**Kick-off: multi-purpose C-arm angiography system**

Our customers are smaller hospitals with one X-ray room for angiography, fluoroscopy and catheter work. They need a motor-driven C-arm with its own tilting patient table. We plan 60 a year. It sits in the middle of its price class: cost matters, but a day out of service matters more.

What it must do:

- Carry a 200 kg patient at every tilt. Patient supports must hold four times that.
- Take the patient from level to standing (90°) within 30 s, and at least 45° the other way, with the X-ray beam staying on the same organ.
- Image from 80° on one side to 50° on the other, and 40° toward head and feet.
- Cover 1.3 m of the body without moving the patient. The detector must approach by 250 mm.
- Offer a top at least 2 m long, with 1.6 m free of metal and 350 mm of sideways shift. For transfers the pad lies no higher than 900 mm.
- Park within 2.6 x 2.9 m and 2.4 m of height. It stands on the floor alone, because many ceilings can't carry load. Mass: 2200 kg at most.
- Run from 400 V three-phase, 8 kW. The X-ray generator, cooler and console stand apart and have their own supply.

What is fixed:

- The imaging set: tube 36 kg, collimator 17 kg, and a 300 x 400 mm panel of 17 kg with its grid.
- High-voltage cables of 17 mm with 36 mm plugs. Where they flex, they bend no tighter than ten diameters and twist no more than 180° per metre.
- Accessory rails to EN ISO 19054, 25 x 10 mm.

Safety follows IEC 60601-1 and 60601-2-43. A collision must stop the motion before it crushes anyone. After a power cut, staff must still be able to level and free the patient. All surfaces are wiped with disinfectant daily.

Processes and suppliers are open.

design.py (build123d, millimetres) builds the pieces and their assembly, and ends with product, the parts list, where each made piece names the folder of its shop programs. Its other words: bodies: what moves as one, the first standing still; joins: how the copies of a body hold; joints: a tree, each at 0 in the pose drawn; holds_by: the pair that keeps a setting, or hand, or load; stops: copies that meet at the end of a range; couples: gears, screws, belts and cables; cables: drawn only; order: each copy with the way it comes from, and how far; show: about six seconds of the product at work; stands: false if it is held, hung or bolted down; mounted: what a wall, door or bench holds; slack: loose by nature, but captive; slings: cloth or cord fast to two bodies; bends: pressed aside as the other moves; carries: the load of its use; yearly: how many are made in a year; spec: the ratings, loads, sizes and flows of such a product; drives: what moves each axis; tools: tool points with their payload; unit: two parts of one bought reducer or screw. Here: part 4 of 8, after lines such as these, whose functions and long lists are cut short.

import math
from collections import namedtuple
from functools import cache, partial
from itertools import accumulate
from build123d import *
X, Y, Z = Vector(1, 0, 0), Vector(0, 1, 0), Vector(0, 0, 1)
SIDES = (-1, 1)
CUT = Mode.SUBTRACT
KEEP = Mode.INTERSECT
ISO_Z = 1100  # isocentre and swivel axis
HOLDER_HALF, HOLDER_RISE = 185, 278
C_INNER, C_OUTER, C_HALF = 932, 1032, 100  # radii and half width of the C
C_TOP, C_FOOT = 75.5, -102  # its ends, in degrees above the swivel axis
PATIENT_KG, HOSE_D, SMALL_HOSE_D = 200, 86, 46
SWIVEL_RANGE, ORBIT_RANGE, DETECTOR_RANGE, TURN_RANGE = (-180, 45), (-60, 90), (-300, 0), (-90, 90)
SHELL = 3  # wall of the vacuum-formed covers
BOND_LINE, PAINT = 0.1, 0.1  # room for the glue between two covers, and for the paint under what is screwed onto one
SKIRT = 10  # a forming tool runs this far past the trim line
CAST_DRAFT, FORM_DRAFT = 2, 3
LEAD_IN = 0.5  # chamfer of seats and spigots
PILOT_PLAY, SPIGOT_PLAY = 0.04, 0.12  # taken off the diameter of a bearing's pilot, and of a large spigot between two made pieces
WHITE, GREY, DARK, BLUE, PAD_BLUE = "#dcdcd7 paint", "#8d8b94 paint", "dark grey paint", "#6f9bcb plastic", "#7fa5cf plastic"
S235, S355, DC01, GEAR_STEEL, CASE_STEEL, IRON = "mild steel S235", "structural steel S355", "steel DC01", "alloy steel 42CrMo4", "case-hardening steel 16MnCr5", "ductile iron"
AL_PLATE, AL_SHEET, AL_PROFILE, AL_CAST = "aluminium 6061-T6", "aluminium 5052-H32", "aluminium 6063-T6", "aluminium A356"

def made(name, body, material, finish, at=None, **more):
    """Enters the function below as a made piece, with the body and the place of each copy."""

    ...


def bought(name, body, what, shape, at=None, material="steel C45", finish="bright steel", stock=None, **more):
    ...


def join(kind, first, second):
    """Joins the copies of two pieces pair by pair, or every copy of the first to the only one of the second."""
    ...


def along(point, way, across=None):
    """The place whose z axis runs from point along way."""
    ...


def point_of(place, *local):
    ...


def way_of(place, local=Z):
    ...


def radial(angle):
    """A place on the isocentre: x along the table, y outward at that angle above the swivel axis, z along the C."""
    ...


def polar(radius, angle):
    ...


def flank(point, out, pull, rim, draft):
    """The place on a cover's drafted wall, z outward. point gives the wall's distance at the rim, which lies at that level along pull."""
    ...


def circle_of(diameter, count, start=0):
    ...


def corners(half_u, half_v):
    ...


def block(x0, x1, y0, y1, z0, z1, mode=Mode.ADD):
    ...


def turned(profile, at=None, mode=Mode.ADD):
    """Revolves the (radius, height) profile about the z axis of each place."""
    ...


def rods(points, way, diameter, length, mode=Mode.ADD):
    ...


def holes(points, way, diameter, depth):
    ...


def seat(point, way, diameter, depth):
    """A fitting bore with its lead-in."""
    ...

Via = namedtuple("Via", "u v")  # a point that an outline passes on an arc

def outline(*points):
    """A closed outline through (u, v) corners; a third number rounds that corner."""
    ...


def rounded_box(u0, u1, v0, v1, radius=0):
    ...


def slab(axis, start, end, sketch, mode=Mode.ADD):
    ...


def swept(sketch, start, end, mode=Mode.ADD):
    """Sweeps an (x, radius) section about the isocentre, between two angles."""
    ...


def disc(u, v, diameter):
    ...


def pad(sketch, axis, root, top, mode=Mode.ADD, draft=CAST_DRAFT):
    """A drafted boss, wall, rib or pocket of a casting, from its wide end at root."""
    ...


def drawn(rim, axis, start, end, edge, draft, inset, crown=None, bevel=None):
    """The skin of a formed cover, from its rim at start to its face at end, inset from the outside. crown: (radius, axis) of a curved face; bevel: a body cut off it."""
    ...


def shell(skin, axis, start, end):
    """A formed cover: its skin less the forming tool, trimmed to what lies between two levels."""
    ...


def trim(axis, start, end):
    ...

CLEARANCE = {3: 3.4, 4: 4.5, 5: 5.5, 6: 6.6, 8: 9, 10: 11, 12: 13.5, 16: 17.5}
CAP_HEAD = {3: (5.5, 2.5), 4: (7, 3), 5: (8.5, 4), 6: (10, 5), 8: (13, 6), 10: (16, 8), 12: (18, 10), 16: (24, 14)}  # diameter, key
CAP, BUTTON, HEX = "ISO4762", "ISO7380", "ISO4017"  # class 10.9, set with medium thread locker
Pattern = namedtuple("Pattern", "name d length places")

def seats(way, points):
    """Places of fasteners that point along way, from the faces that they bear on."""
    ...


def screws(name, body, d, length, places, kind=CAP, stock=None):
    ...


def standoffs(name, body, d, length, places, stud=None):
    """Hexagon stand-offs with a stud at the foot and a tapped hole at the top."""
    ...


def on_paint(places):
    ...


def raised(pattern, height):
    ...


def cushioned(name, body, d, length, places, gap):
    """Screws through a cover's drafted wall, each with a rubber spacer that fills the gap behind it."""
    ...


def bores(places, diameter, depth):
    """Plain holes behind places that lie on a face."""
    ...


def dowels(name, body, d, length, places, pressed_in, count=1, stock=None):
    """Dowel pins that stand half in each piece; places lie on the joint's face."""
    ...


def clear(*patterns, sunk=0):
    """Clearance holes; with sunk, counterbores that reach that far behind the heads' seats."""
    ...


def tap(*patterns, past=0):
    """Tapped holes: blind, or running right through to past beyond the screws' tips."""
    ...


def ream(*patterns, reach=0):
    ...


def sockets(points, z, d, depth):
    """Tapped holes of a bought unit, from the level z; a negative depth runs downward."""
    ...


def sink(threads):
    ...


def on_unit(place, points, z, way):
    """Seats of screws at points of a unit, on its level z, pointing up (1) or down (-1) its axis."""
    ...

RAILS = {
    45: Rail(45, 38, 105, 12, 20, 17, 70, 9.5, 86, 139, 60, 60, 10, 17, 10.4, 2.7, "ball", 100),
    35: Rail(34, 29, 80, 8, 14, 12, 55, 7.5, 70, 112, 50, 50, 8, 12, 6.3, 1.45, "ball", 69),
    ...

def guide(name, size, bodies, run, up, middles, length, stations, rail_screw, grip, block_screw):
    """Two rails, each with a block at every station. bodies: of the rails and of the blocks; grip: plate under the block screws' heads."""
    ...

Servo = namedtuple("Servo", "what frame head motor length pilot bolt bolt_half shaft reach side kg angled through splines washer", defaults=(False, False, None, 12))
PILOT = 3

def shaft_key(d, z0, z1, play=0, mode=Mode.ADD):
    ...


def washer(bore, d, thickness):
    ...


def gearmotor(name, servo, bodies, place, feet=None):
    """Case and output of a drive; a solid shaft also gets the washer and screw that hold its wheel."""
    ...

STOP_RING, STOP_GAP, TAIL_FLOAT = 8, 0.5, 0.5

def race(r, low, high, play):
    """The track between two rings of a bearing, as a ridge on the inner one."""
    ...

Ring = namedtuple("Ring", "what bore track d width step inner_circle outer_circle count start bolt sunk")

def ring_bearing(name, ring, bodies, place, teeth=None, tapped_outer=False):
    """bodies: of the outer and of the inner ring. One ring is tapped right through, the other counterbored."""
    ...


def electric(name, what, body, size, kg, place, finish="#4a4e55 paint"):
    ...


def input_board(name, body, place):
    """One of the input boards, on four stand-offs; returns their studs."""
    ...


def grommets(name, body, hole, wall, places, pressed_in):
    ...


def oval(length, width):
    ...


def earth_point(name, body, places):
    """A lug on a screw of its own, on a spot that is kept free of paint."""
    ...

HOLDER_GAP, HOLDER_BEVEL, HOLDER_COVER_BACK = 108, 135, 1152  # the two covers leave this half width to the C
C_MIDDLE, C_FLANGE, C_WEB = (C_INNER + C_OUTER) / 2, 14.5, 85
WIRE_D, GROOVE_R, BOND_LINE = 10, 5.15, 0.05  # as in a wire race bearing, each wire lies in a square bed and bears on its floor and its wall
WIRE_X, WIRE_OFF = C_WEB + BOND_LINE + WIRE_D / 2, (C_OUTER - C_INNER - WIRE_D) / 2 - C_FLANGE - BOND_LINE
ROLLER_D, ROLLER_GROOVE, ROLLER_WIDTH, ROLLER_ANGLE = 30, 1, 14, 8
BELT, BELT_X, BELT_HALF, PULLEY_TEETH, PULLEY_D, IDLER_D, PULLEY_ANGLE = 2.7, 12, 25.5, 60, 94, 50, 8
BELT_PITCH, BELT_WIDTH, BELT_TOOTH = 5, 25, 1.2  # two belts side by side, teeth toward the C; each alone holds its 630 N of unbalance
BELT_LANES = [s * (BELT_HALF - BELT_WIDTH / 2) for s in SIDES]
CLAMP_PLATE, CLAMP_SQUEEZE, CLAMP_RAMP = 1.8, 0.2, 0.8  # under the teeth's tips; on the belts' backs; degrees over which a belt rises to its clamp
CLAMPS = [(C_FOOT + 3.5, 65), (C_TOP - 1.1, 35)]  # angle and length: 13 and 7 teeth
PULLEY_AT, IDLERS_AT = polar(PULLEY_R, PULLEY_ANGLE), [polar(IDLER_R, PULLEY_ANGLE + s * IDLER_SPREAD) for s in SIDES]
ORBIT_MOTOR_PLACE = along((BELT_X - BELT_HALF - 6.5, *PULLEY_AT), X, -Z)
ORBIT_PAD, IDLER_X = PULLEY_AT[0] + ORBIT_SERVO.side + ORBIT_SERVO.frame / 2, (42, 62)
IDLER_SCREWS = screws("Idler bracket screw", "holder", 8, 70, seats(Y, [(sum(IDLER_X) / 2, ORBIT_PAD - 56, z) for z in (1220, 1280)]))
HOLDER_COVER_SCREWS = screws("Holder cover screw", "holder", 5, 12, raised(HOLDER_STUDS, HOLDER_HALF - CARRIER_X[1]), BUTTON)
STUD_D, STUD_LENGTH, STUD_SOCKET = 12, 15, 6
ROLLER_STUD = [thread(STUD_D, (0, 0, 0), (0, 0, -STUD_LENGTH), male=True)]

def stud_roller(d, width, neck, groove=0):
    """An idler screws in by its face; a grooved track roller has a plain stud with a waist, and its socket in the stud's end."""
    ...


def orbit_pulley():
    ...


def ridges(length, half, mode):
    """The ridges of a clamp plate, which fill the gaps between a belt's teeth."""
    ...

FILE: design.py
def orbit_belt():
    faces = []
    for lift in (0, BELT):
        ends = []
        for (angle, length), way in zip(CLAMPS, (1, -1)):
            held = [point_of(radial(angle), 0, C_OUTER + CLAMP_PLATE + lift, way * z) for z in (-length / 2, length / 2 + 1)]
            ends.append([*((p.Y, p.Z) for p in held), polar(C_OUTER + lift, angle + way * (math.degrees(length / 2 / C_OUTER) + CLAMP_RAMP))])
        faces.append([*ends[0], Via(*polar(C_OUTER + lift, 0)), *ends[1][::-1]])
    with BuildPart() as belt:
        slab(X, -BELT_WIDTH / 2, BELT_WIDTH / 2, outline(*faces[0], *faces[1][::-1]))
        for angle, length in CLAMPS:
            with BuildPart(mode=Mode.PRIVATE) as gaps:
                ridges(length, BELT_WIDTH, Mode.ADD)
            add(radial(angle) * Pos(0, C_OUTER, 0) * gaps.part, mode=CUT)
    return belt.part


def belt_loop():
    """The stretch of belt that the idlers lift off the C and lay round the pulley; it is drawn apart from the rest."""
    pulley, out = Vector(*PULLEY_AT), Vector(math.cos(math.radians(PULLEY_ANGLE)), math.sin(math.radians(PULLEY_ANGLE)))
    faces = []
    for lift in (0, BELT):
        r, big, face = IDLER_D / 2 + BELT - lift + 0.05, PULLEY_D / 2 + lift + 0.05, []
        for s, idler in zip(SIDES, (Vector(*at) for at in IDLERS_AT)):
            start, end = (-out).rotate(Axis.Z, s * 50), (pulley - idler).normalized()
            spots = [idler + start * r, idler + (start + end).normalized() * r, idler + end * r]
            face.append([(spots[0].X, spots[0].Y), Via(spots[1].X, spots[1].Y), (spots[2].X, spots[2].Y)])
        faces.append([*face[0], Via((pulley + out * big).X, (pulley + out * big).Y), *face[1][::-1]])
    with BuildPart() as loop:
        slab(X, -BELT_WIDTH / 2, BELT_WIDTH / 2, outline(*faces[0], *faces[1][::-1]))
    return loop.part


BELT_SET = f"toothed belt rack set: two open belts AT5 x {BELT_WIDTH} with flexible steel cords, pulley of {PULLEY_TEETH} teeth, two idlers"
BELT_PLACES = [Pos(BELT_X + x, 0, 0) for x in BELT_LANES]
IDLER_SEATS = seats(X, [(IDLER_X[0], *at) for at in IDLERS_AT])
bought("Orbit pulley", "orbit pulley", BELT_SET, orbit_pulley, ORBIT_MOTOR_PLACE, AL_PLATE, "aluminium")
bought("Orbit belt", "C", BELT_SET, orbit_belt, BELT_PLACES, "TPU", "#d8d8d2 plastic", grams=270)
bought("Belt loop", "holder", BELT_SET, belt_loop, BELT_PLACES, "TPU", "#d8d8d2 plastic", grams=28)
bought("Idler", "holder", BELT_SET, partial(stud_roller, IDLER_D, 2 * BELT_HALF + 3, IDLER_X[0] - BELT_X - BELT_HALF - 1.5), IDLER_SEATS, threads=ROLLER_STUD)


@made("Idler bracket", "holder", AL_PLATE, "aluminium")
def make_idler_bracket():
    with BuildPart() as bracket:
        y, z = PULLEY_AT  # a slot clears the pulley's end screw
        slot = [(ORBIT_PAD, z - 18), (y, z - 18), Via(y - 18, z), (y, z + 18), (ORBIT_PAD, z + 18)]
        slab(X, *IDLER_X, outline((ORBIT_PAD, 1206), *slot, (ORBIT_PAD, 1334), (1018, 1334, 8), (1042, 1160, 8), (1080, 1160, 8)))
        tap(Pattern("", STUD_D, STUD_LENGTH, IDLER_SEATS), past=5)
        clear(IDLER_SCREWS, sunk=60)
    return bracket.part


# Hose elbows. Each swivels on its spigot in a hole of the cover, and its backing ring keeps it there.
# Rows: distance from the wall, drop, lean of the section in degrees, outer and inner radius.
Elbow = namedtuple("Elbow", "rows flange bolt_x")
LARGE_ELBOW = Elbow([(4, 0, 0, 66, 36), (42, 4, 30, 59, 41), (76, 24, 58, 51, HOSE_D / 2 + 1)], 68, 52)
SMALL_ELBOW = Elbow([(4, 0, 0, 34, 21), (29, 6, 28, 30, 23), (54, 28, 56, 28, SMALL_HOSE_D / 2 + 1)], 50, 38)
ELBOW_BOLT, ELBOW_SEAT, RING_THICK, ELBOW_PLAY = 4, 3, 3, 0.3
RECESS_D, RECESS_Z = 14, 38
WELL_D, WELL_MOUTH = CAP_HEAD[ELBOW_BOLT][0] + 1, (50, 100)  # a screw's well opens as a slot, from where 1.7 of wall is left outside it


def elbow_section(row):
    return Pos(0, -row[1], row[0]) * Rot(row[2], 0, 0)


def elbow_mouth(elbow, place):
    mouth = place * elbow_section(elbow.rows[-1]) * Pos(0, 0, 1)
    return mouth.position, way_of(mouth)


def elbow_bolts(elbow, z):
    return [(s * elbow.bolt_x, 0, z) for s in SIDES]


def elbow_hole(elbow):
    return 2 * elbow.bolt_x + 12


def hose_elbow(elbow):
    outer, inner = ([elbow_section(row) * Wire.make_circle(row[k]) for row in elbow.rows] for k in (3, 4))
    rods([(0, 0, PAINT)], Z, 2 * elbow.flange, elbow.rows[0][0] - PAINT)
    add(Solid.make_loft(outer))
    add(Solid.make_loft(inner), mode=CUT)
    rods([(0, 0, PAINT)], -Z, elbow_hole(elbow) - 2 * ELBOW_PLAY, PAINT + SHELL + ELBOW_PLAY)
    holes([(0, 0, elbow.rows[0][0])], -Z, 2 * elbow.rows[0][4], 10)
    rim, bore = elbow.rows[-1][3:]
    turned([(bore - 3, -2), (rim - 2, -2), (rim - 2, 1), (bore - 1, 1), (bore - 3, 0)], elbow_section(elbow.rows[-1]))  # bead that catches in the hose's last groove
    clear(Pattern("", ELBOW_BOLT, 10, seats(-Z, elbow_bolts(elbow, ELBOW_SEAT))), sunk=100)


def backing_ring(elbow):
    bore = 2 * elbow.rows[0][4]
    rods([(0, 0, 0)], Z, 2 * elbow.flange - 4, RING_THICK)
    holes([(0, 0, 0)], Z, bore, RING_THICK)
    holes(elbow_bolts(elbow, 0), Z, ELBOW_BOLT, RING_THICK)


def elbow_fittings(size, bodies, elbow, places):
    screws(f"{size} elbow screw", [body for body in bodies for _ in SIDES], ELBOW_BOLT, 10, [place * Pos(*bolt) for place in places for bolt in elbow_bolts(elbow, ELBOW_SEAT)])
    rings = [f"{size} backing ring-{k + 1}" for k in range(len(places))]
    grommets(f"{size} grommet", bodies, 2 * elbow.rows[0][4], RING_THICK, [place * Rot(180, 0, 0) for place in behind(places)], rings)


def elbow_holes(elbow, place):
    holes([point_of(place, 0, 0, 1)], -way_of(place), elbow_hole(elbow), SHELL + 2)


def behind(places):
    return [place * Pos(0, 0, -SHELL - ELBOW_PLAY - RING_THICK) for place in places]


NOSE_HALF, NOSE_APEX, NOSE_CROWN, NOSE_DRAFT, COVER_R = 117, 772, 436, 2, C_INNER - 2


def on_nose(side, y, z):
    return flank((side * NOSE_HALF, y, z), X * side, -Y, -COVER_R, NOSE_DRAFT)


LARGE_ELBOWS, LARGE_BODIES = [along((HOLDER_HALF, 1068, ISO_Z - 5), X, Y), on_nose(1, 856, ISO_Z + 15) * Rot(0, 0, -108)], ["holder elbow", "nose elbow"]
elbow_fittings("Large", LARGE_BODIES, LARGE_ELBOW, LARGE_ELBOWS)


@made("Large elbow", LARGE_BODIES, "PA12", WHITE, LARGE_ELBOWS)
def make_large_elbow():
    with BuildPart() as elbow:
        hose_elbow(LARGE_ELBOW)
        for s in SIDES:  # a round recess in each flank opens on the screw's well
            holes([(s * LARGE_ELBOW.flange, 0, RECESS_Z)], -X * s, RECESS_D, LARGE_ELBOW.flange - LARGE_ELBOW.bolt_x)
            slab(X, s * LARGE_ELBOW.bolt_x, s * LARGE_ELBOW.flange, Pos(0, sum(WELL_MOUTH) / 2) * Rot(0, 0, 90) * oval(WELL_MOUTH[1] - WELL_MOUTH[0], WELL_D), CUT)
    return elbow.part


@made("Large backing ring", LARGE_BODIES, S235, "zinc steel", behind(LARGE_ELBOWS))
def make_large_backing_ring():
    with BuildPart() as ring:
        backing_ring(LARGE_ELBOW)
    return ring.part


def holder_skin(side, inset):
    low, high, front = ISO_Z - HOLDER_RISE, ISO_Z + HOLDER_RISE, C_INNER + 1
    tip = math.sqrt(front**2 - HOLDER_RISE**2)
    rim = outline((tip, low, 26), (HOLDER_COVER_BACK, low, 26), (HOLDER_COVER_BACK, high, 26), (tip, high, 26), Via(front, ISO_Z))
    radius = front + inset * math.sqrt(2)
    with BuildPart() as bevel:
        turned([(0, HOLDER_BEVEL - 20), (radius - 20, HOLDER_BEVEL - 20), (radius + 60, HOLDER_BEVEL + 60), (0, HOLDER_BEVEL + 60)], along((0, 0, ISO_Z), X * side, -Y))
    return drawn(rim, X, side * HOLDER_GAP, side * HOLDER_HALF, 12, FORM_DRAFT, inset, bevel=bevel.part)


def holder_cover(side):
    shell(partial(holder_skin, side), X, side * HOLDER_GAP, side * 300)
    clear(HOLDER_COVER_SCREWS)

@made("Left holder cover", "holder", "ABS", WHITE)
def make_left_holder_cover():
    with BuildPart() as cover:
        holder_cover(-1)
    return cover.part


@made("Right holder cover", "holder", "ABS", WHITE)
def make_right_holder_cover():
    with BuildPart() as cover:
        holder_cover(1)
        elbow_holes(LARGE_ELBOW, LARGE_ELBOWS[0])
    return cover.part


# ================================================================ the C
C_ROOM_HALF, C_WALL, C_CORNER = 70, 12, 22  # its hollow
END_BOLTS = [(s * 66, C_MIDDLE + t * 34) for s in SIDES for t in SIDES]
C_CABLE_HOLES = {0: 80, 64: 60, -66: 80}  # angle and diameter, in the inner wall
STOP_LENGTH, STOP_HALF, STOP_THICK, STOP_BEYOND = 16, 22, C_HALF - C_WEB, ROLLER_ANGLE + 3.5  # a roller meets its buffer 2 mm past the range
BUFFER, BUFFER_WIDTH = 16, 13  # it fills the channel from the liner to the lips, and takes the C at full speed
STOP_ANGLES = (-ORBIT_RANGE[1] - STOP_BEYOND, STOP_BEYOND - ORBIT_RANGE[0])
STOP_PLACES = [radial(angle) * Rot(0, turn, 0) * Pos(C_WEB, C_MIDDLE, 0) for turn in (0, 180) for angle in STOP_ANGLES]
STOP_BOLTS = seats(-X, [(STOP_THICK - 6, s * 12, 0) for s in SIDES])
STOP_SCREWS = screws("Track stop screw", "C", 6, 20, [place * bolt for place in STOP_PLACES for bolt in STOP_BOLTS])
CLAMP_HALF, CLAMP_EAR, CLAMP_HIGH = 40, 5, 9
CLAMP_PLACES = [radial(angle) * Pos(BELT_X, C_OUTER, 0) for angle, _ in CLAMPS]
CLAMP_BOLTS = seats(-Y, [(s * 33, CLAMP_EAR, 0) for s in SIDES])
CLAMP_SCREWS = screws("Belt clamp screw", "C", 6, 16, [place * bolt for place in CLAMP_PLACES for bolt in CLAMP_BOLTS], BUTTON)
BAR_DEPTH, BAR_WIDTH, BAR_SEAT, BAR_END_R, SIDE_HALF = 40, 20, C_INNER - 0.06, 900, 98
BAR_BOLTS = seats(Y, [(s * 45, BAR_SEAT - 20, 0) for s in SIDES])
NOSE_BAR_ANGLE = 13
NOSE_BAR_PLACES = [radial(0) * Rot(0, turn, 0) * Rot(NOSE_BAR_ANGLE, 0, 0) for turn in (0, 180)]
TOP_BAR_PLACES, FOOT_BAR_PLACES = [radial(71.5), radial(57)], [radial(-57.5)]
BAR_SCREWS = screws("Cover bar screw", "C", 6, 30, [place * bolt for place in NOSE_BAR_PLACES + TOP_BAR_PLACES + FOOT_BAR_PLACES for bolt in BAR_BOLTS])
NOSE_END_R = 914
NOSE_SCREWS = screws("Nose screw", "C", 5, 12, [on_nose(s, *polar(NOSE_END_R, t * NOSE_BAR_ANGLE)) for t in (1, -1) for s in SIDES], BUTTON)
TOP_SCREWS = screws("End bracket screw", "C", 12, 45, [radial(C_TOP) * Pos(x, r, 20) for x, r in END_BOLTS])
FOOT_PLATE = 6
FOOT_SCREWS = screws("End plate screw", "C", 12, 25, [radial(C_FOOT) * Pos(x, r, -FOOT_PLATE) * Rot(180, 0, 0) for x, r in END_BOLTS[::2]])
CRADLE_X, CRADLE_TOP, TUBE_LUG_Y = (62, 82), 205, (-122, 180)
TUBE_SCREWS = screws("Tube screw", "C", 10, 60, seats(-Z, [(s * sum(CRADLE_X) / 2, y, CRADLE_TOP + lug) for y, lug in zip(TUBE_LUG_Y, (14, 24)) for s in SIDES]))
C_TERMINAL = electric("C terminal", "terminal box with fused 48 V and 24 V outputs, stop loop and fieldbus", "C", (60, 44, 30), 0.15, radial(7) * along((0, C_INNER - 0.27, 0), -Y, X), "grey plastic")
C_EARTH = earth_point("C earth", "C", [radial(-6) * along((0, BAR_SEAT + 0.03, 0), -Y, X)])
# The cooler's flow comes at 20 C; a manifold gives the flat panel 0.5 l/min of it beside the tube, which the panel's 60 W warm by 2 K
MANIFOLD_PLACE, MANIFOLD, MANIFOLD_PORT = radial(-9.5) * along((0, BAR_SEAT, 0), -Y, X), (48, 10, 34), 24  # half length, half width and height; level of the ports
MANIFOLD_LANES = {"panel": (-30, -19), "tube": (-7, 5), "cooler": (17, 29)}
MANIFOLD_BOLTS = seats(-Z, [(s * 42, 0, 12) for s in SIDES])
MANIFOLD_SCREWS = screws("Manifold screw", "C", 5, 20, [MANIFOLD_PLACE * bolt for bolt in MANIFOLD_BOLTS])


def coolant_manifold():
    length, width, height = MANIFOLD
    with BuildPart() as manifold:
        block(-length, length, -width, width, 0, height)
        holes([(x, width, MANIFOLD_PORT) for lanes in MANIFOLD_LANES.values() for x in lanes], -Y, 9, 12)
        clear(MANIFOLD_SCREWS._replace(places=MANIFOLD_BOLTS), sunk=height)
    return manifold.part


bought("Coolant manifold", "C", "two-way coolant manifold, flow and return, with push-in ports for four 9 and two 6 hoses and a restrictor", coolant_manifold, MANIFOLD_PLACE, AL_PLATE, "aluminium")


def c_outline(stock=0):
    """Corners (x, radius, rounding) of the profile's outside; the race wires lie in the channels' corners. stock: what is milled out of the channels after rolling."""
    low, high, web = C_INNER + C_FLANGE + stock, C_OUTER - C_FLANGE - stock, C_WEB + stock
    side = [(C_HALF, C_INNER, 2), (C_HALF, low, stock), (web, low, 2 * stock), (web, high, 2 * stock), (C_HALF, high, stock), (C_HALF, C_OUTER, 2)]
    return [*side, *[(-x, r, k) for x, r, k in side[::-1]]]


def c_room():
    low, high = C_INNER + C_WALL, C_OUTER - C_WALL
    side = [(C_ROOM_HALF - C_CORNER, low, 4), (C_ROOM_HALF, low + C_CORNER, 4), (C_ROOM_HALF, high - C_CORNER, 4), (C_ROOM_HALF - C_CORNER, high, 4)]
    return [*side, *[(-x, r, k) for x, r, k in side[::-1]]]


@made("C profile", "C", AL_PROFILE, WHITE)
def make_c_profile():
    with BuildPart() as profile:
        swept(outline(*c_outline()), C_FOOT, C_TOP)
        swept(outline(*c_room()), C_FOOT, C_TOP, CUT)
        for angle, d in C_CABLE_HOLES.items():
            holes([(0, *polar(C_INNER - 2, angle))], way_of(radial(angle), Y), d, C_WALL + 3)
        tap(TOP_SCREWS, FOOT_SCREWS, TUBE_SCREWS)
        tap(STOP_SCREWS, CLAMP_SCREWS, BAR_SCREWS, C_TERMINAL, C_EARTH, MANIFOLD_SCREWS, past=7)
    return profile.part


def race_wire(side):
    swept(disc(0, C_MIDDLE + side * WIRE_OFF, WIRE_D), C_FOOT, C_TOP)


WIRE_PLACES = [Pos(s * WIRE_X, 0, 0) for s in SIDES]


@made("Inner race wire", "C", "bearing steel 100Cr6", "dark steel", WIRE_PLACES)
def make_inner_race_wire():
    with BuildPart() as wire:
        race_wire(-1)
    return wire.part


@made("Outer race wire", "C", "bearing steel 100Cr6", "dark steel", WIRE_PLACES)
def make_outer_race_wire():
    with BuildPart() as wire:
        race_wire(1)
    return wire.part


LINER, LINER_HALF = 1, 24


@made("Channel liner", "C", "ABS", BLUE, [Pos(C_WEB, 0, 0), Pos(-C_WEB - LINER, 0, 0)])
def make_channel_liner():
    with BuildPart() as liner:
        swept(rounded_box(0, LINER, C_MIDDLE - LINER_HALF, C_MIDDLE + LINER_HALF), STOP_ANGLES[0] + 0.8, STOP_ANGLES[1] - 0.8)
    return liner.part


def contact_edge():
    with BuildPart() as edge:
        swept(outline((-7, C_OUTER), (7, C_OUTER), (7, C_OUTER + 8, 5), (-7, C_OUTER + 8, 5)), C_FOOT + 1.5, C_TOP + EDGE_OVER)
    return edge.part


EDGE_X, EDGE_OVER = 77, 3  # the edges run on over the end bracket's head by that angle
bought("Contact edge", "C", "safety contact edge 14 x 8, 24 V, self-adhesive, 3240 long", contact_edge, [Pos(s * EDGE_X, 0, 0) for s in SIDES], "rubber EPDM", "black rubber")
for strip in ("Inner race wire", "Outer race wire", "Channel liner", "Contact edge"):
    join("glue", strip, "C profile")


@made("Track stop", "C", AL_PLATE, WHITE, STOP_PLACES)
def make_track_stop():
    with BuildPart() as stop:
        block(0, STOP_THICK, -STOP_HALF, STOP_HALF, -STOP_LENGTH / 2, STOP_LENGTH / 2)
        clear(STOP_SCREWS._replace(places=STOP_BOLTS), sunk=8)
    return stop.part


def track_buffer():
    with BuildPart() as buffer:
        block(-BUFFER_WIDTH / 2, BUFFER_WIDTH / 2, -STOP_HALF, STOP_HALF, -BUFFER / 2, BUFFER / 2)
    return buffer.part


BUFFER_PLACES = [radial(angle) * Pos(s * (C_HALF - BUFFER_WIDTH / 2), C_MIDDLE, way * (STOP_LENGTH + BUFFER) / 2) for s in (1, -1) for angle, way in zip(STOP_ANGLES, (1, -1))]
bought("Track buffer", "C", f"polyurethane buffer pad {2 * STOP_HALF} x {BUFFER_WIDTH} x {BUFFER}, 95 Shore A, self-adhesive", track_buffer, BUFFER_PLACES, "TPU", "black rubber")
join("glue", "Track buffer", "Track stop")


def clamp_plate(length):
    with BuildPart() as plate:
        slab(Y, 0, CLAMP_PLATE, rounded_box(-CLAMP_HALF, CLAMP_HALF, -length / 2, length / 2, 3))
        ridges(length, BELT_HALF, Mode.ADD)
        clear(CLAMP_SCREWS._replace(places=CLAMP_BOLTS))
    return plate.part


def belt_clamp(length, take_up=False):
    with BuildPart() as clamp:
        slab(Y, CLAMP_PLATE, CLAMP_EAR, rounded_box(-CLAMP_HALF, CLAMP_HALF, -length / 2, length / 2, 3))
        block(-BELT_HALF - 2, BELT_HALF + 2, CLAMP_EAR, CLAMP_HIGH, -length / 2, length / 2)
        block(-BELT_HALF - 0.2, BELT_HALF + 0.2, 0, CLAMP_PLATE + BELT - CLAMP_SQUEEZE, -length / 2, length / 2, CUT)
        if take_up:
            rods([(x, CLAMP_HIGH - 2, -length / 2) for x in BELT_LANES], -Z, 4, 3)  # heads of its two screws
        clear(CLAMP_SCREWS._replace(places=CLAMP_BOLTS))
    return clamp.part


# A toothed plate lies under the belts' ends, and a bridge presses them into it. Each belt is drawn up to 400 N
for label, what, (_, length), place in zip(("Belt tensioner", "Belt anchor"), ("with 15 mm of take-up for each", "standard length"), CLAMPS, CLAMP_PLACES):
    clamp_set = f"toothed clamp plate and bridge for two belts AT5 x {BELT_WIDTH}, {what}"
    bought(f"{label} plate", "C", clamp_set, partial(clamp_plate, length), place, AL_PLATE, "aluminium")
    bought(label, "C", clamp_set, partial(belt_clamp, length, label == "Belt tensioner"), place, AL_PLATE, "aluminium")


def cover_bar(half):
    block(-half, half, BAR_SEAT - BAR_DEPTH, BAR_SEAT, -BAR_WIDTH / 2, BAR_WIDTH / 2)
    clear(BAR_SCREWS._replace(places=BAR_BOLTS), sunk=BAR_DEPTH)


def bar_ends(places):
    return [place * along((s * SIDE_HALF, BAR_END_R, 0), X * s) for place in places for s in SIDES]


@made("Cover bar", "C", AL_PLATE, "aluminium", TOP_BAR_PLACES + FOOT_BAR_PLACES)
def make_cover_bar():
    with BuildPart() as bar:
        cover_bar(SIDE_HALF - SHELL)
        tap(Pattern("", 5, 12, bar_ends([Location()])))
    return bar.part


NOSE_BAR_ENDS = [NOSE_BAR_PLACES[0].inverse() * place for place in NOSE_SCREWS.places[:2]]


@made("Nose bar", "C", AL_PLATE, "aluminium", NOSE_BAR_PLACES)
def make_nose_bar():
    with BuildPart() as bar:
        cover_bar(NOSE_HALF)
        for end in NOSE_BAR_ENDS:  # sawn to the nose's draft
            split(bisect_by=Plane(end * Pos(0, 0, -SHELL)), keep=Keep.BOTTOM)
        tap(NOSE_SCREWS._replace(places=NOSE_BAR_ENDS))
    return bar.part


def nose_skin(inset):
    return drawn(rounded_box(-NOSE_HALF, NOSE_HALF, ISO_Z - HOLDER_RISE - 2, ISO_Z + HOLDER_RISE + 2, 20), Y, COVER_R, NOSE_APEX, 12, NOSE_DRAFT, inset, (NOSE_CROWN, X))


def inside_c():
    """Trims a cover to the C's inner face."""
    rods([(-300, 0, ISO_Z)], X, 2 * COVER_R, 600, KEEP)


@made("C nose", "C", "ABS", WHITE)
def make_c_nose():
    with BuildPart() as nose:
        shell(nose_skin, Y, 700, COVER_R + 1)
        inside_c()
        clear(NOSE_SCREWS)
        elbow_holes(LARGE_ELBOW, LARGE_ELBOWS[1])
    return nose.part


# ================================================================ end bracket and detector lift (A6)
BRACKET_FRONT, BRACKET_BACK, BRACKET_HALF, BRACKET_FOOT, BRACKET_TOP = 195, 213, 88, 1700, 2112
BRACKET_PARTING, BRACKET_SEAT_TOP = BRACKET_FRONT + 5, 1800
# Two deep ribs run from between the blocks' screws to the head, and two cheeks stand over the rails: with the C lateral and the detector run in, the bracket lets the panel drop 0.3
RIB_WIDTH, RIB_BACK, RIB_LINE = 19, 268, [(49.5, BRACKET_FOOT + 4), (49.5, 1795), (67, 1860), (67, 1970)]  # the line is that of its inner face: x, z
BRACKET_CHEEK, BRACKET_NECK = (37, 1835, 185, 2075), (1956, 226)  # inner side, foot, face and top; foot and face
SLIDE_PLATE_BACK = BRACKET_FRONT - RAILS[20].total
SLIDE_PLATE_FRONT, SLIDE_HALF, SLIDE_FOOT, SLIDE_TOP, SLIDE_SLOT = SLIDE_PLATE_BACK - 20, 82, 1645, 2092, 34
DETECTOR_SCREW_Y, DETECTOR_MOTOR_Y, NUT_CARRIER_FOOT, END_BLOCK = 178, 262, BRACKET_FOOT - 20, 14
NUT_PULLEY, MOTOR_PULLEY, SMALL_BELT, PULLEY_Z = 56, 28, 2, (NUT_CARRIER_FOOT - 18, NUT_CARRIER_FOOT - 2)  # HTD 3M, 60 and 30 teeth
PULLEY_FLANGE, PULLEY_TRACK, SMALL_BELT_WIDTH = 1, 6.5, 6  # two belts, each between flanges; either alone holds the detector, with 10 N
DETECTOR_GUIDE = guide("Detector", 20, ("slide", "C"), Z, Y, [(s * 59, SLIDE_PLATE_BACK, 1896) for s in SIDES], 392, [BRACKET_FOOT + 46], 20, 11, 16)
DETECTOR_SERVO = Servo("servo motor 150 W 48 V with brake and encoder", 50, 50, 50, 85, 30, 4, 18, 8, (PILOT + 1, BRACKET_FOOT - PULLEY_Z[0]), None, 1.1)
DETECTOR_MOTOR_PLACE = along((0, DETECTOR_MOTOR_Y, BRACKET_FOOT), -Z, X)
DETECTOR_NUT_PLACE = Pos(0, DETECTOR_SCREW_Y, BRACKET_FOOT)
gearmotor("Detector", DETECTOR_SERVO, ("C", "detector pulley"), DETECTOR_MOTOR_PLACE)
DETECTOR_MOTOR_SCREWS = screws("Detector motor screw", "C", 4, 20, on_unit(DETECTOR_MOTOR_PLACE, corners(18, 18), 13, -1))
NUT_CARRIER_SCREWS = screws("Nut carrier screw", "C", 8, 25, seats(Z, [(x, (BRACKET_FRONT + BRACKET_BACK) / 2, NUT_CARRIER_FOOT + 9) for x in (-76, -42, 42, 76)]))
NUT_RING_SCREWS = screws("Nut ring screw", "C", 4, 12, on_unit(DETECTOR_NUT_PLACE, [(s * 27, 0) for s in SIDES], 4, -1))
END_BLOCK_PLACES = [Pos(0, 0, z) for z in (SLIDE_FOOT + END_BLOCK / 2, SLIDE_TOP - END_BLOCK / 2)]
END_BLOCK_BOLTS = seats(Y, [(s * 24, SLIDE_PLATE_FRONT + 7, 0) for s in SIDES])
END_BLOCK_SCREWS = screws("End block screw", "slide", 5, 25, [place * bolt for place in END_BLOCK_PLACES for bolt in END_BLOCK_BOLTS])
SPINDLE_SCREWS = screws("Spindle screw", "slide", 6, 20, [along((0, DETECTOR_SCREW_Y, z), Z * way) for z, way in ((SLIDE_FOOT + 7, -1), (SLIDE_TOP - 7, 1))])
BRACKET_UNIT = electric("Detector amplifier", "servo amplifier 48 V DC, 5 A, 15 A peak, with brake output, safe torque off, safe direction and safely limited speed", "C", (80, 50, 30), 0.2, along((0, BRACKET_BACK, 1925), Y, X))
BRACKET_STUDS = standoffs("Bracket stand-off", "C", 5, SIDE_HALF - SHELL - BRACKET_HALF, [along((s * BRACKET_HALF, 272, NUT_CARRIER_FOOT + 10), X * s) for s in SIDES])
BRACKET_COVER_SCREWS = screws("Bracket cover screw", "C", 5, 8, on_paint(raised(BRACKET_STUDS, SIDE_HALF - BRACKET_HALF)), BUTTON)
HEAD_PLUGS = screws("Head plug", "C", 4, 8, [radial(C_TOP) * along((s * (BRACKET_HALF - 3.5), C_MIDDLE + 18, 14), X * s) for s in SIDES], BUTTON)  # close a tooling hole in each side of the head
BAR_END_SCREWS = screws("Bar end screw", "C", 5, 12, on_paint(bar_ends(TOP_BAR_PLACES)), BUTTON)
SPINDLE = "ball screw 16 x 5 with a clamped stop ring and a driven nut in its own bearing"


def detector_spindle_sockets():
    return sockets([(0, 0)], SLIDE_FOOT + END_BLOCK - BRACKET_FOOT, 6, 18) + sockets([(0, 0)], SLIDE_TOP - END_BLOCK - BRACKET_FOOT, 6, -18)


def detector_spindle():
    with BuildPart() as spindle:
        rods([(0, 0, SLIDE_FOOT + END_BLOCK - BRACKET_FOOT)], Z, 16, SLIDE_TOP - SLIDE_FOOT - 2 * END_BLOCK)
        sink(detector_spindle_sockets())
    return spindle.part


def driven_nut(ring):
    low = NUT_CARRIER_FOOT - BRACKET_FOOT
    with BuildPart() as nut:
        if ring:
            turned([*race(15, low, 0, 0.05), (21.98, 0), (21.98, low)])
            for s in SIDES:
                block(s * 18, s * 31.5, -6, 6, 0, 4)
            clear(NUT_RING_SCREWS._replace(places=[Pos(s * 27, 0, 4) for s in SIDES]))
        else:
            turned([(8.05, PULLEY_Z[0] - BRACKET_FOOT), (15, PULLEY_Z[0] - BRACKET_FOOT), *race(15, low, 0, 0), (8.05, 0)])
    return nut.part


def timing_pulley(d, bore, keyed=False):
    low, high = (BRACKET_FOOT - z for z in PULLEY_Z[::-1])
    with BuildPart() as pulley:
        turned([(bore / 2, low), (d / 2, low), (d / 2, high), (bore / 2, high)])
        for z in (low + k * (PULLEY_FLANGE + PULLEY_TRACK) for k in range(3)):
            turned([(d / 2, z), (d / 2 + 3, z), (d / 2 + 3, z + PULLEY_FLANGE), (d / 2, z + PULLEY_FLANGE)])
        if keyed:
            shaft_key(round(bore), low, high, 0.2, CUT)
    return pulley.part


def closed_belt():
    with BuildPart() as belt:
        for extra, mode in ((SMALL_BELT, Mode.ADD), (0.02, CUT)):
            big, small, span = NUT_PULLEY / 2 + extra, MOTOR_PULLEY / 2 + extra, DETECTOR_MOTOR_Y - DETECTOR_SCREW_Y
            sin = (big - small) / span
            near, far = ((r * math.sqrt(1 - sin**2), y + r * sin) for r, y in ((big, DETECTOR_SCREW_Y), (small, DETECTOR_MOTOR_Y)))
            loop = outline(near, far, Via(0, DETECTOR_MOTOR_Y + small), (-far[0], far[1]), (-near[0], near[1]), Via(0, DETECTOR_SCREW_Y - big))
            slab(Z, -SMALL_BELT_WIDTH / 2, SMALL_BELT_WIDTH / 2, loop, mode)
    return belt.part


bought("Detector spindle", "slide", SPINDLE, detector_spindle, DETECTOR_NUT_PLACE, "bearing steel 100Cr6", threads=detector_spindle_sockets())
bought("Spindle stop ring", "slide", SPINDLE, partial(washer, 16, 24, STOP_RING), DETECTOR_NUT_PLACE * Pos(0, 0, 0.5 - DETECTOR_RANGE[0]), "TPU", "black rubber")
bought("Driven nut", "detector nut", SPINDLE, partial(driven_nut, False), DETECTOR_NUT_PLACE, "bearing steel 100Cr6", "grey steel")
bought("Nut ring", "C", SPINDLE, partial(driven_nut, True), DETECTOR_NUT_PLACE, "bearing steel 100Cr6", "ground steel")
bought("Nut pulley", "detector nut", "timing pulley HTD 3M, 60 teeth, two flanged tracks, bore 30", partial(timing_pulley, NUT_PULLEY, 29.93), DETECTOR_NUT_PLACE * Rot(180, 0, 0), AL_PLATE, "aluminium")
bought("Motor pulley", "detector pulley", "timing pulley HTD 3M, 30 teeth, two flanged tracks, bore 8 with keyway", partial(timing_pulley, MOTOR_PULLEY, 8.02, True), DETECTOR_MOTOR_PLACE, AL_PLATE, "aluminium")
bought("Detector belt", "C", "timing belt HTD 306-3M-6", closed_belt, [Pos(0, 0, (sum(PULLEY_Z) + s * (PULLEY_FLANGE + PULLEY_TRACK)) / 2) for s in SIDES], "rubber CR", "black rubber")
join("press", "Nut pulley", "Driven nut")
join("glue", "Motor pulley", "Detector motor shaft")  # the key drives it; retaining compound holds it on


def end_bracket_casting(stock=0):
    head = polar(C_INNER, C_TOP)[1] - 5
    with BuildPart() as casting:
        face = rounded_box(-BRACKET_HALF, BRACKET_HALF, BRACKET_FOOT - 2, BRACKET_TOP, 4)
        pad(face, Y, BRACKET_PARTING, BRACKET_BACK)
        pad(face, Y, BRACKET_PARTING, BRACKET_FRONT + 2)
        pad(rounded_box(1 - BRACKET_HALF, BRACKET_HALF - 1, BRACKET_FOOT - 1.5, BRACKET_SEAT_TOP, 4), Y, BRACKET_FRONT + 2, BRACKET_FRONT - stock)  # seat of the guide blocks
        with BuildPart():  # head, which meets the C's end
            pad(rounded_box(1 - BRACKET_HALF, BRACKET_HALF - 1, head, BRACKET_TOP - 1, 4), Y, BRACKET_BACK, 270)
            split(bisect_by=Plane(radial(C_TOP) * Pos(0, 0, -stock)), keep=Keep.TOP)
        pad(rounded_box(0.5 - BRACKET_HALF, BRACKET_HALF - 0.5, BRACKET_NECK[0], head + 8, 4), Y, BRACKET_BACK, BRACKET_NECK[1])
        for s in SIDES:
            pad(outline(*[(s * x, z, 4) for x, z in RIB_LINE], *[(s * (x + RIB_WIDTH), z, 4) for x, z in RIB_LINE[::-1]]), Y, BRACKET_BACK, RIB_BACK)
            pad(rounded_box(s * BRACKET_CHEEK[0], s * (BRACKET_HALF - 1), BRACKET_CHEEK[1], BRACKET_CHEEK[3], 4), Y, BRACKET_FRONT + 2, BRACKET_CHEEK[2])
        rods([(-C_HALF, 0, ISO_Z)], X, 2 * C_OUTER, 2 * C_HALF, KEEP)  # its top carries on the curve of the C
        if not stock:
            trim(Z, BRACKET_FOOT, BRACKET_TOP + 1)
    return casting.part


@made("End bracket", "C", AL_CAST, WHITE)
def make_end_bracket():
    with BuildPart() as bracket:
        add(end_bracket_casting())
        clear(TOP_SCREWS, sunk=70)
        clear(DETECTOR_GUIDE.block_screws, sunk=10)
        tap(NUT_CARRIER_SCREWS, HEAD_PLUGS)
        bores(raised(HEAD_PLUGS, 5), 9, 5)
        tap(BRACKET_UNIT, past=20)
    return bracket.part


@made("Nut carrier", "C", AL_PLATE, "aluminium")
def make_nut_carrier():
    tongue = [(SLIDE_SLOT - 2, DETECTOR_SCREW_Y - 29, 8), (SLIDE_SLOT - 2, BRACKET_FRONT, 3), (BRACKET_HALF, BRACKET_FRONT, 3), (BRACKET_HALF, 295, 5)]
    with BuildPart() as carrier:
        slab(Z, NUT_CARRIER_FOOT, BRACKET_FOOT, outline(*tongue, *[(-x, y, r) for x, y, r in tongue[::-1]]))
        for y, d in ((DETECTOR_SCREW_Y, 44), (DETECTOR_MOTOR_Y, DETECTOR_SERVO.pilot + 2)):  # the motor shifts on its screws to tension the belt
            seat((0, y, BRACKET_FOOT), -Z, d, BRACKET_FOOT - NUT_CARRIER_FOOT)
        clear(DETECTOR_MOTOR_SCREWS._replace(d=5), NUT_CARRIER_SCREWS, sunk=12)
        tap(NUT_RING_SCREWS, past=15)
        tap(BRACKET_STUDS)
    return carrier.part


@made("End block", "slide", AL_PLATE, "aluminium", [END_BLOCK_PLACES[0], END_BLOCK_PLACES[1] * Rot(0, 180, 0)])
def make_end_block():
    with BuildPart() as end:
        block(-32, 32, SLIDE_PLATE_BACK, BRACKET_FRONT - 4, -END_BLOCK / 2, END_BLOCK / 2)
        clear(SPINDLE_SCREWS._replace(places=[along((0, DETECTOR_SCREW_Y, 0), -Z)]), sunk=8)
        tap(END_BLOCK_SCREWS._replace(places=END_BLOCK_BOLTS))
    return end.part


# The hood's sections: height, front, corner radius
HOOD_HALF, HOOD_BACK, HOOD_FOOT, HOOD_TOP, HOOD_DRAFT = 90, 178, 1707, 2100, 1.5
HOOD_ROWS = [(1690, -90, 80), (1735, -84, 79), (1778, -50, 72), (1822, -5, 58), (1865, 32, 44), (1910, 62, 33), (1960, 86, 25), (2010, 101, 19), (2060, 109, 16), (2110, 113, 15)]
SMALL_BODIES = ["hood elbow", "bracket elbow"]


def on_hood(side, y, z):
    return flank((side * HOOD_HALF, y, z), X * side, -Y, -HOOD_BACK, HOOD_DRAFT)


SMALL_ELBOWS = [on_hood(1, 111, 1827) * Rot(0, 0, -107), along((SIDE_HALF, 385, 1824), X, Y) * Rot(0, 0, 16)]
elbow_fittings("Small", SMALL_BODIES, SMALL_ELBOW, SMALL_ELBOWS)


@made("Small elbow", SMALL_BODIES, "PA12", WHITE, SMALL_ELBOWS)
def make_small_elbow():
    with BuildPart() as elbow:
        hose_elbow(SMALL_ELBOW)
    return elbow.part


@made("Small backing ring", SMALL_BODIES, S235, "zinc steel", behind(SMALL_ELBOWS))
def make_small_backing_ring():
    with BuildPart() as ring:
        backing_ring(SMALL_ELBOW)
    return ring.part


def bracket_skin(side, inset):
    rim = outline((180, SLIDE_FOOT - 5, 16), (318, SLIDE_FOOT - 5, 50), (438, 1708, 120), (620, 1975, 16), (180, 2090, 16))
    return drawn(rim, X, side * 0.5, side * SIDE_HALF, 8, FORM_DRAFT, inset)


def bracket_cover(side):
    shell(partial(bracket_skin, side), X, side * 0.5, side * 300)
    trim(Y, BRACKET_BACK + 1, 1000)
    inside_c()
    clear(BRACKET_COVER_SCREWS, BAR_END_SCREWS)


@made("Left bracket cover", "C", "ABS", WHITE)
def make_left_bracket_cover():
    with BuildPart() as cover:
        bracket_cover(-1)
    return cover.part


SEAM_Y, SEAM_FOOT, SEAM_WIDTH, SEAM_DEPTH = 376, 1882, 8, 1  # a joint line rises from the elbow to the C


@made("Right bracket cover", "C", "ABS", WHITE)
def make_right_bracket_cover():
    with BuildPart() as cover:
        bracket_cover(1)
        elbow_holes(SMALL_ELBOW, SMALL_ELBOWS[1])
        slab(X, SIDE_HALF - SEAM_DEPTH, SIDE_HALF, Pos(SEAM_Y, SEAM_FOOT + 50 - SEAM_WIDTH / 2) * Rot(0, 0, 90) * oval(100, SEAM_WIDTH), CUT)
    return cover.part


FOOT_TOP, FOOT_R, GUSSET_X, GUSSET_TOP, HUB_BORE = HOOD_FOOT + 20, 76, (36, 48), 1875, 40
STATOR_LEAD, ENCODER_LEAD, ENCODER_WAY = (-45, 0), (-64, 0), 8
GUSSET_PLACES = [Pos(s * sum(GUSSET_X) / 2, 0, 0) for s in SIDES]
GUSSET_BOLTS = seats(-Y, [(0, SLIDE_PLATE_BACK - 8, z) for z in (FOOT_TOP + 40, GUSSET_TOP - 20)]) + seats(Z, [(0, y, HOOD_FOOT + 8) for y in (72, 120)])
GUSSET_SCREWS = screws("Gusset screw", "slide", 6, 25, [place * bolt for place in GUSSET_PLACES for bolt in GUSSET_BOLTS])
SLIDE_FOOT_SCREWS = screws("Slide foot screw", "slide", 6, 25, seats(-Y, [(s * 42, SLIDE_PLATE_BACK - 8, HOOD_FOOT + 10) for s in SIDES]))
COLLAR_SCREWS = screws("Collar screw", "slide", 6, 25, seats(-Z, [(x, y, FOOT_TOP - 7) for x, y in circle_of(130, 6, 30) if y < 60]))
HOOD_SCREWS = cushioned("Hood", "slide", 4, 16, [on_hood(s, SLIDE_PLATE_FRONT + 10, z) for s in SIDES for z in (1762, 2060)], 4.5)
CHEEK_PLACES = [Pos(s * (SLIDE_HALF + 4), 0, 0) for s in SIDES]
CHEEK_POINTS = [(SLIDE_PLATE_FRONT + 10, z) for z in (SLIDE_FOOT + 24, HOOD_FOOT - 12)]
CHEEK_SCREWS = screws("Slide cheek screw", "slide", 4, 16, [along((s * (SLIDE_HALF + 8), y, z), X * s) for s in SIDES for y, z in CHEEK_POINTS], BUTTON)
TURN_UNIT = electric("Turn amplifier", "servo amplifier 48 V DC, 5 A, 15 A peak, with safe torque off and safely limited speed", "slide", (80, 50, 24), 0.2, along((0, SLIDE_PLATE_FRONT, 2045), -Y, X))

@made("Slide plate", "slide", AL_PLATE, DARK)
def make_slide_plate():
    with BuildPart() as plate:
        block(-SLIDE_HALF, SLIDE_HALF, SLIDE_PLATE_FRONT, SLIDE_PLATE_BACK, SLIDE_FOOT, SLIDE_TOP)
        slab(Y, SLIDE_PLATE_FRONT, SLIDE_PLATE_BACK, rounded_box(-SLIDE_SLOT, SLIDE_SLOT, PULLEY_Z[0] - 3, BRACKET_FOOT - DETECTOR_RANGE[0] + 12, 3), CUT)
        clear(END_BLOCK_SCREWS, SLIDE_FOOT_SCREWS, GUSSET_SCREWS._replace(places=[p for p in GUSSET_SCREWS.places if p.position.Z > FOOT_TOP]), sunk=9)
        tap(DETECTOR_GUIDE.rail_screws, TURN_UNIT, past=15)
        tap(HOOD_SCREWS, CHEEK_SCREWS)
    return plate.part


@made("Slide foot", "slide", AL_PLATE, "aluminium")
def make_slide_foot():
    with BuildPart() as foot:
        slab(Z, HOOD_FOOT, FOOT_TOP, outline((-FOOT_R, SLIDE_PLATE_FRONT), (-FOOT_R, 0), Via(0, -FOOT_R), (FOOT_R, 0), (FOOT_R, SLIDE_PLATE_FRONT)))
        holes([(0, 0, HOOD_FOOT)], Z, HUB_BORE, FOOT_TOP - HOOD_FOOT)
        holes([(*STATOR_LEAD, HOOD_FOOT)], Z, 14, FOOT_TOP - HOOD_FOOT)
        holes([(*ENCODER_LEAD, HOOD_FOOT)], Z, ENCODER_WAY, FOOT_TOP - HOOD_FOOT)
        clear(COLLAR_SCREWS, GUSSET_SCREWS._replace(places=[p for p in GUSSET_SCREWS.places if p.position.Z < FOOT_TOP]), sunk=9)
        tap(SLIDE_FOOT_SCREWS)
    return foot.part


@made("Gusset", "slide", AL_PLATE, "aluminium", GUSSET_PLACES)
def make_gusset():
    half = (GUSSET_X[1] - GUSSET_X[0]) / 2
    with BuildPart() as gusset:
        slab(X, -half, half, outline((SLIDE_PLATE_FRONT, FOOT_TOP), (SLIDE_PLATE_FRONT, GUSSET_TOP), (118, GUSSET_TOP, 5), (55, FOOT_TOP + 25, 5), (55, FOOT_TOP)))
        tap(GUSSET_SCREWS._replace(places=GUSSET_BOLTS))
    return gusset.part


@made("Slide cheek", "slide", AL_PLATE, WHITE, CHEEK_PLACES)
def make_slide_cheek():
    with BuildPart() as cheek:
        slab(X, -4, 4, rounded_box(74, HOOD_BACK, SLIDE_FOOT, HOOD_FOOT - 1, 2))
        holes([(-4, y, z) for y, z in CHEEK_POINTS], X, CLEARANCE[4], 8)
    return cheek.part


def hood_skin(inset):
    lean, root, sections = math.tan(math.radians(HOOD_DRAFT)), HOOD_BACK + SKIRT, []
    for k, (z, front, radius) in enumerate(HOOD_ROWS):
        below, above = HOOD_ROWS[max(k - 1, 0)], HOOD_ROWS[min(k + 1, len(HOOD_ROWS) - 1)]
        shift = inset * math.hypot(1, (above[1] - below[1]) / (above[0] - below[0]))
        side = [(HOOD_HALF - inset + lean * (y - HOOD_BACK), y) for y in (root, front + shift)]
        rim = outline(side[0], (*side[1], radius - inset), (-side[1][0], side[1][1], radius - inset), (-side[0][0], root))
        sections.append(Pos(0, 0, z) * rim.face().outer_wire())
    with BuildPart() as skin:
        add(Solid.make_loft(sections))
        split(bisect_by=Plane(flank((0, HOOD_BACK, HOOD_TOP), Z, -Y, -HOOD_BACK, FORM_DRAFT) * Pos(0, 0, -inset)), keep=Keep.BOTTOM)
        fillet([e for e in skin.faces().sort_by(Axis.Z)[-1].edges() if e.center().Y < root - 1], 6 - inset)
    return skin.part


@made("Hood", "slide", "ABS", WHITE)
def make_hood():
    with BuildPart() as hood:
        shell(hood_skin, Y, -200, HOOD_BACK)
        trim(Z, HOOD_FOOT + 0.5, 2200)
        clear(HOOD_SCREWS)
        elbow_holes(SMALL_ELBOW, SMALL_ELBOWS[0])
    return hood.part


# ================================================================ detector turn (A9) and detector
COLLAR_D, COLLAR_FOOT, DETECTOR_TOP = 220, 1634, 1606
TURN_RING = Ring("crossed roller ring 80 x 165 x 22, with bolt holes", 80, 124, 165, 21, 1, 97, 148, 10, 0, 5, 6)
TURN_SEAT, STATOR_D, AIR_GAP_D, ROTOR_BORE, STATOR_Z, ENCODER_Z = COLLAR_FOOT + 23, 115, 75, 60, (1672, 1700), (1662, 1668)
ENCODER_D = 138  # wider than the stator
TURN_PLACE = along((0, 0, TURN_SEAT), -Z, X)
TURN_FACE = TURN_SEAT - TURN_RING.width - TURN_RING.step
ring_bearing("Turn", TURN_RING, ("slide", "detector"), TURN_PLACE)
TURN_RING_SCREWS = screws("Turn ring screw", "slide", 5, 25, on_unit(TURN_PLACE, circle_of(TURN_RING.outer_circle, 10), TURN_RING.width - TURN_RING.sunk, -1))
TURN_HUB_SCREWS = screws("Detector hub screw", "detector", 5, 35, seats(Z, [(x, y, TURN_FACE - 18) for x, y in circle_of(TURN_RING.inner_circle, 10)]))
# The axis has no brake: the heads of three screws meet just past its range, so that a hand can't wring the cables
TURN_STOP_R, STOP_ROOM_R, STOP_ROOM_TOP = 93, 102, COLLAR_FOOT + 7
TURN_STOPS = screws("Turn stop screw", "slide", 6, 12, seats(Z, [(*circle_of(2 * TURN_STOP_R, 1, 90 + end + s * 8)[0], STOP_ROOM_TOP) for end, s in zip(TURN_RANGE, SIDES)]))
TURN_DOG = screws("Turn dog screw", "detector", 6, 12, seats(-Z, [(0, TURN_STOP_R, COLLAR_FOOT - 1)]))
for label, body, bore, d, (low, high), what, grams in (
    ("stator", "slide", AIR_GAP_D + 0.5, STATOR_D - 0.04, STATOR_Z, "frameless torque motor 115 x 25, 48 V, 3.9 N m", 900),
    ("rotor", "detector", ROTOR_BORE, AIR_GAP_D - 0.5, STATOR_Z, "frameless torque motor 115 x 25, 48 V, 3.9 N m", 300),
    ("encoder board", "slide", AIR_GAP_D + 0.5, ENCODER_D - 0.04, ENCODER_Z, "absolute ring encoder 138 x 60, 20 bit", 60),
    ("encoder ring", "detector", ROTOR_BORE, AIR_GAP_D - 0.5, ENCODER_Z, "absolute ring encoder 138 x 60, 20 bit", 40),
):
    bought(f"Turn {label}", body, what, partial(washer, bore, d, high - low), Pos(0, 0, low), finish="copper" if label == "stator" else "grey steel", grams=grams)


@made("Collar", "slide", AL_PLATE, WHITE)
def make_collar():
    r, race_r, stator = COLLAR_D / 2, TURN_RING.d / 2, STATOR_D / 2
    with BuildPart() as collar:
        turned([
            (r - 1, COLLAR_FOOT), (r, COLLAR_FOOT + 1), (r, HOOD_FOOT - 2), (r - 2, HOOD_FOOT), (stator - 6, HOOD_FOOT), (stator - 6, STATOR_Z[1]), (stator, STATOR_Z[1]),
            (stator, ENCODER_Z[1] + LEAD_IN), (stator + LEAD_IN, ENCODER_Z[1]), (ENCODER_D / 2, ENCODER_Z[1]), (ENCODER_D / 2, TURN_SEAT + LEAD_IN), (ENCODER_D / 2 + LEAD_IN, TURN_SEAT),
            (race_r, TURN_SEAT), (race_r, STOP_ROOM_TOP + LEAD_IN), (race_r + LEAD_IN, STOP_ROOM_TOP),
            (STOP_ROOM_R, STOP_ROOM_TOP), (STOP_ROOM_R, COLLAR_FOOT),
        ])
        holes([(*ENCODER_LEAD, HOOD_FOOT)], -Z, ENCODER_WAY, HOOD_FOOT - ENCODER_Z[1])
        tap(TURN_RING_SCREWS, COLLAR_SCREWS, TURN_STOPS)
    return collar.part


DETECTOR_HALF, DETECTOR_DEEP, DETECTOR_CORNER, DETECTOR_DRAFT = 197, 238, 28, 7
BAND_Z, DETECTOR_FOOT, FRAME_THICK, PANEL_HALF, PANEL_DEEP, PANEL_TOP, GRID_Z, GRID_HALF = (1515, 1547), 1468, 10, 175, 215, 1545, 1485, 156
FRAME_TOP = DETECTOR_TOP - SHELL
FRAME_FOOT = FRAME_TOP - FRAME_THICK
HUB_FACE_D, HUB_PILOT_D, HUB_PILOT = 200, 70, 4  # the hub reaches through the hood, and the frame seats on it
FRAME_DOWEL = dowels("Frame dowel", "detector", 6, 16, seats(Z, [(0, -75, FRAME_TOP)]), "Detector hub")
DETECTOR_HOOD_SCREWS = screws("Detector hood screw", "detector", 4, 10, on_paint(seats(-Z, [(x, y, DETECTOR_TOP) for x, y in corners(135, 170)])), BUTTON)
GUARD_INSET, CARRIER_TOP, GUARD_PINS = SHELL + 1, GRID_Z + 6, corners(PANEL_HALF - 12, 110)  # guard and grid ride on the panel's four sprung sensor pins, and slide up inside the band
FRAME_SCREWS = screws("Detector frame screw", "detector", 6, 25, seats(Z, [(x, y, FRAME_FOOT) for x, y in circle_of(180, 6)]))
PANEL_STUDS = standoffs("Panel stand-off", "detector", 6, FRAME_FOOT - PANEL_TOP, seats(Z, [(x, y, FRAME_FOOT) for x, y in corners(PANEL_HALF - 12, PANEL_DEEP - 14)]), FRAME_THICK)
PANEL_SCREWS = screws("Panel screw", "detector", 6, 25, raised(PANEL_STUDS, FRAME_FOOT - PANEL_TOP + 14))
GUARD_POINTS = corners(PANEL_HALF - 9, 160)
GUARD_SCREWS = screws("Guard screw", "detector guard", 4, 10, on_paint(seats(Z, [(x, y, DETECTOR_FOOT) for x, y in GUARD_POINTS])), BUTTON)
DETECTOR_BOARD = input_board("Detector", "detector", along((0, 150, FRAME_FOOT), -Z, X))


@made("Detector hub", "detector", AL_PLATE, WHITE)
def make_detector_hub():
    r, pilot, shaft = COLLAR_D / 2, (TURN_RING.bore - PILOT_PLAY) / 2 - 0.02, (ROTOR_BORE - PILOT_PLAY) / 2
    spigot, tip, brim = (HUB_PILOT_D - PILOT_PLAY) / 2, FRAME_TOP - HUB_PILOT, DETECTOR_TOP + 0.5
    with BuildPart() as hub:
        turned([
            (HUB_BORE / 2, tip), (spigot - LEAD_IN, tip), (spigot, tip + LEAD_IN), (spigot, FRAME_TOP), (HUB_FACE_D / 2, FRAME_TOP), (HUB_FACE_D / 2, brim), (r, brim),
            (r, COLLAR_FOOT - 2), (r - 1, COLLAR_FOOT - 1), (56, COLLAR_FOOT - 1), (56, TURN_FACE), (pilot, TURN_FACE), (pilot, TURN_SEAT - LEAD_IN),
            (pilot - LEAD_IN, TURN_SEAT), (shaft + 4, TURN_SEAT), (shaft + 4, ENCODER_Z[0]), (shaft, ENCODER_Z[0]), (shaft, STATOR_Z[1] + 1), (shaft - 1, STATOR_Z[1] + 2), (HUB_BORE / 2, STATOR_Z[1] + 2),
        ])
        clear(TURN_HUB_SCREWS, sunk=18)
        ream(FRAME_DOWEL)
        tap(FRAME_SCREWS, TURN_DOG)
    return hub.part


for ring, seat_name in (("stator", "Collar"), ("encoder board", "Collar"), ("rotor", "Detector hub"), ("encoder ring", "Detector hub")):
    join("glue", f"Turn {ring}", seat_name)
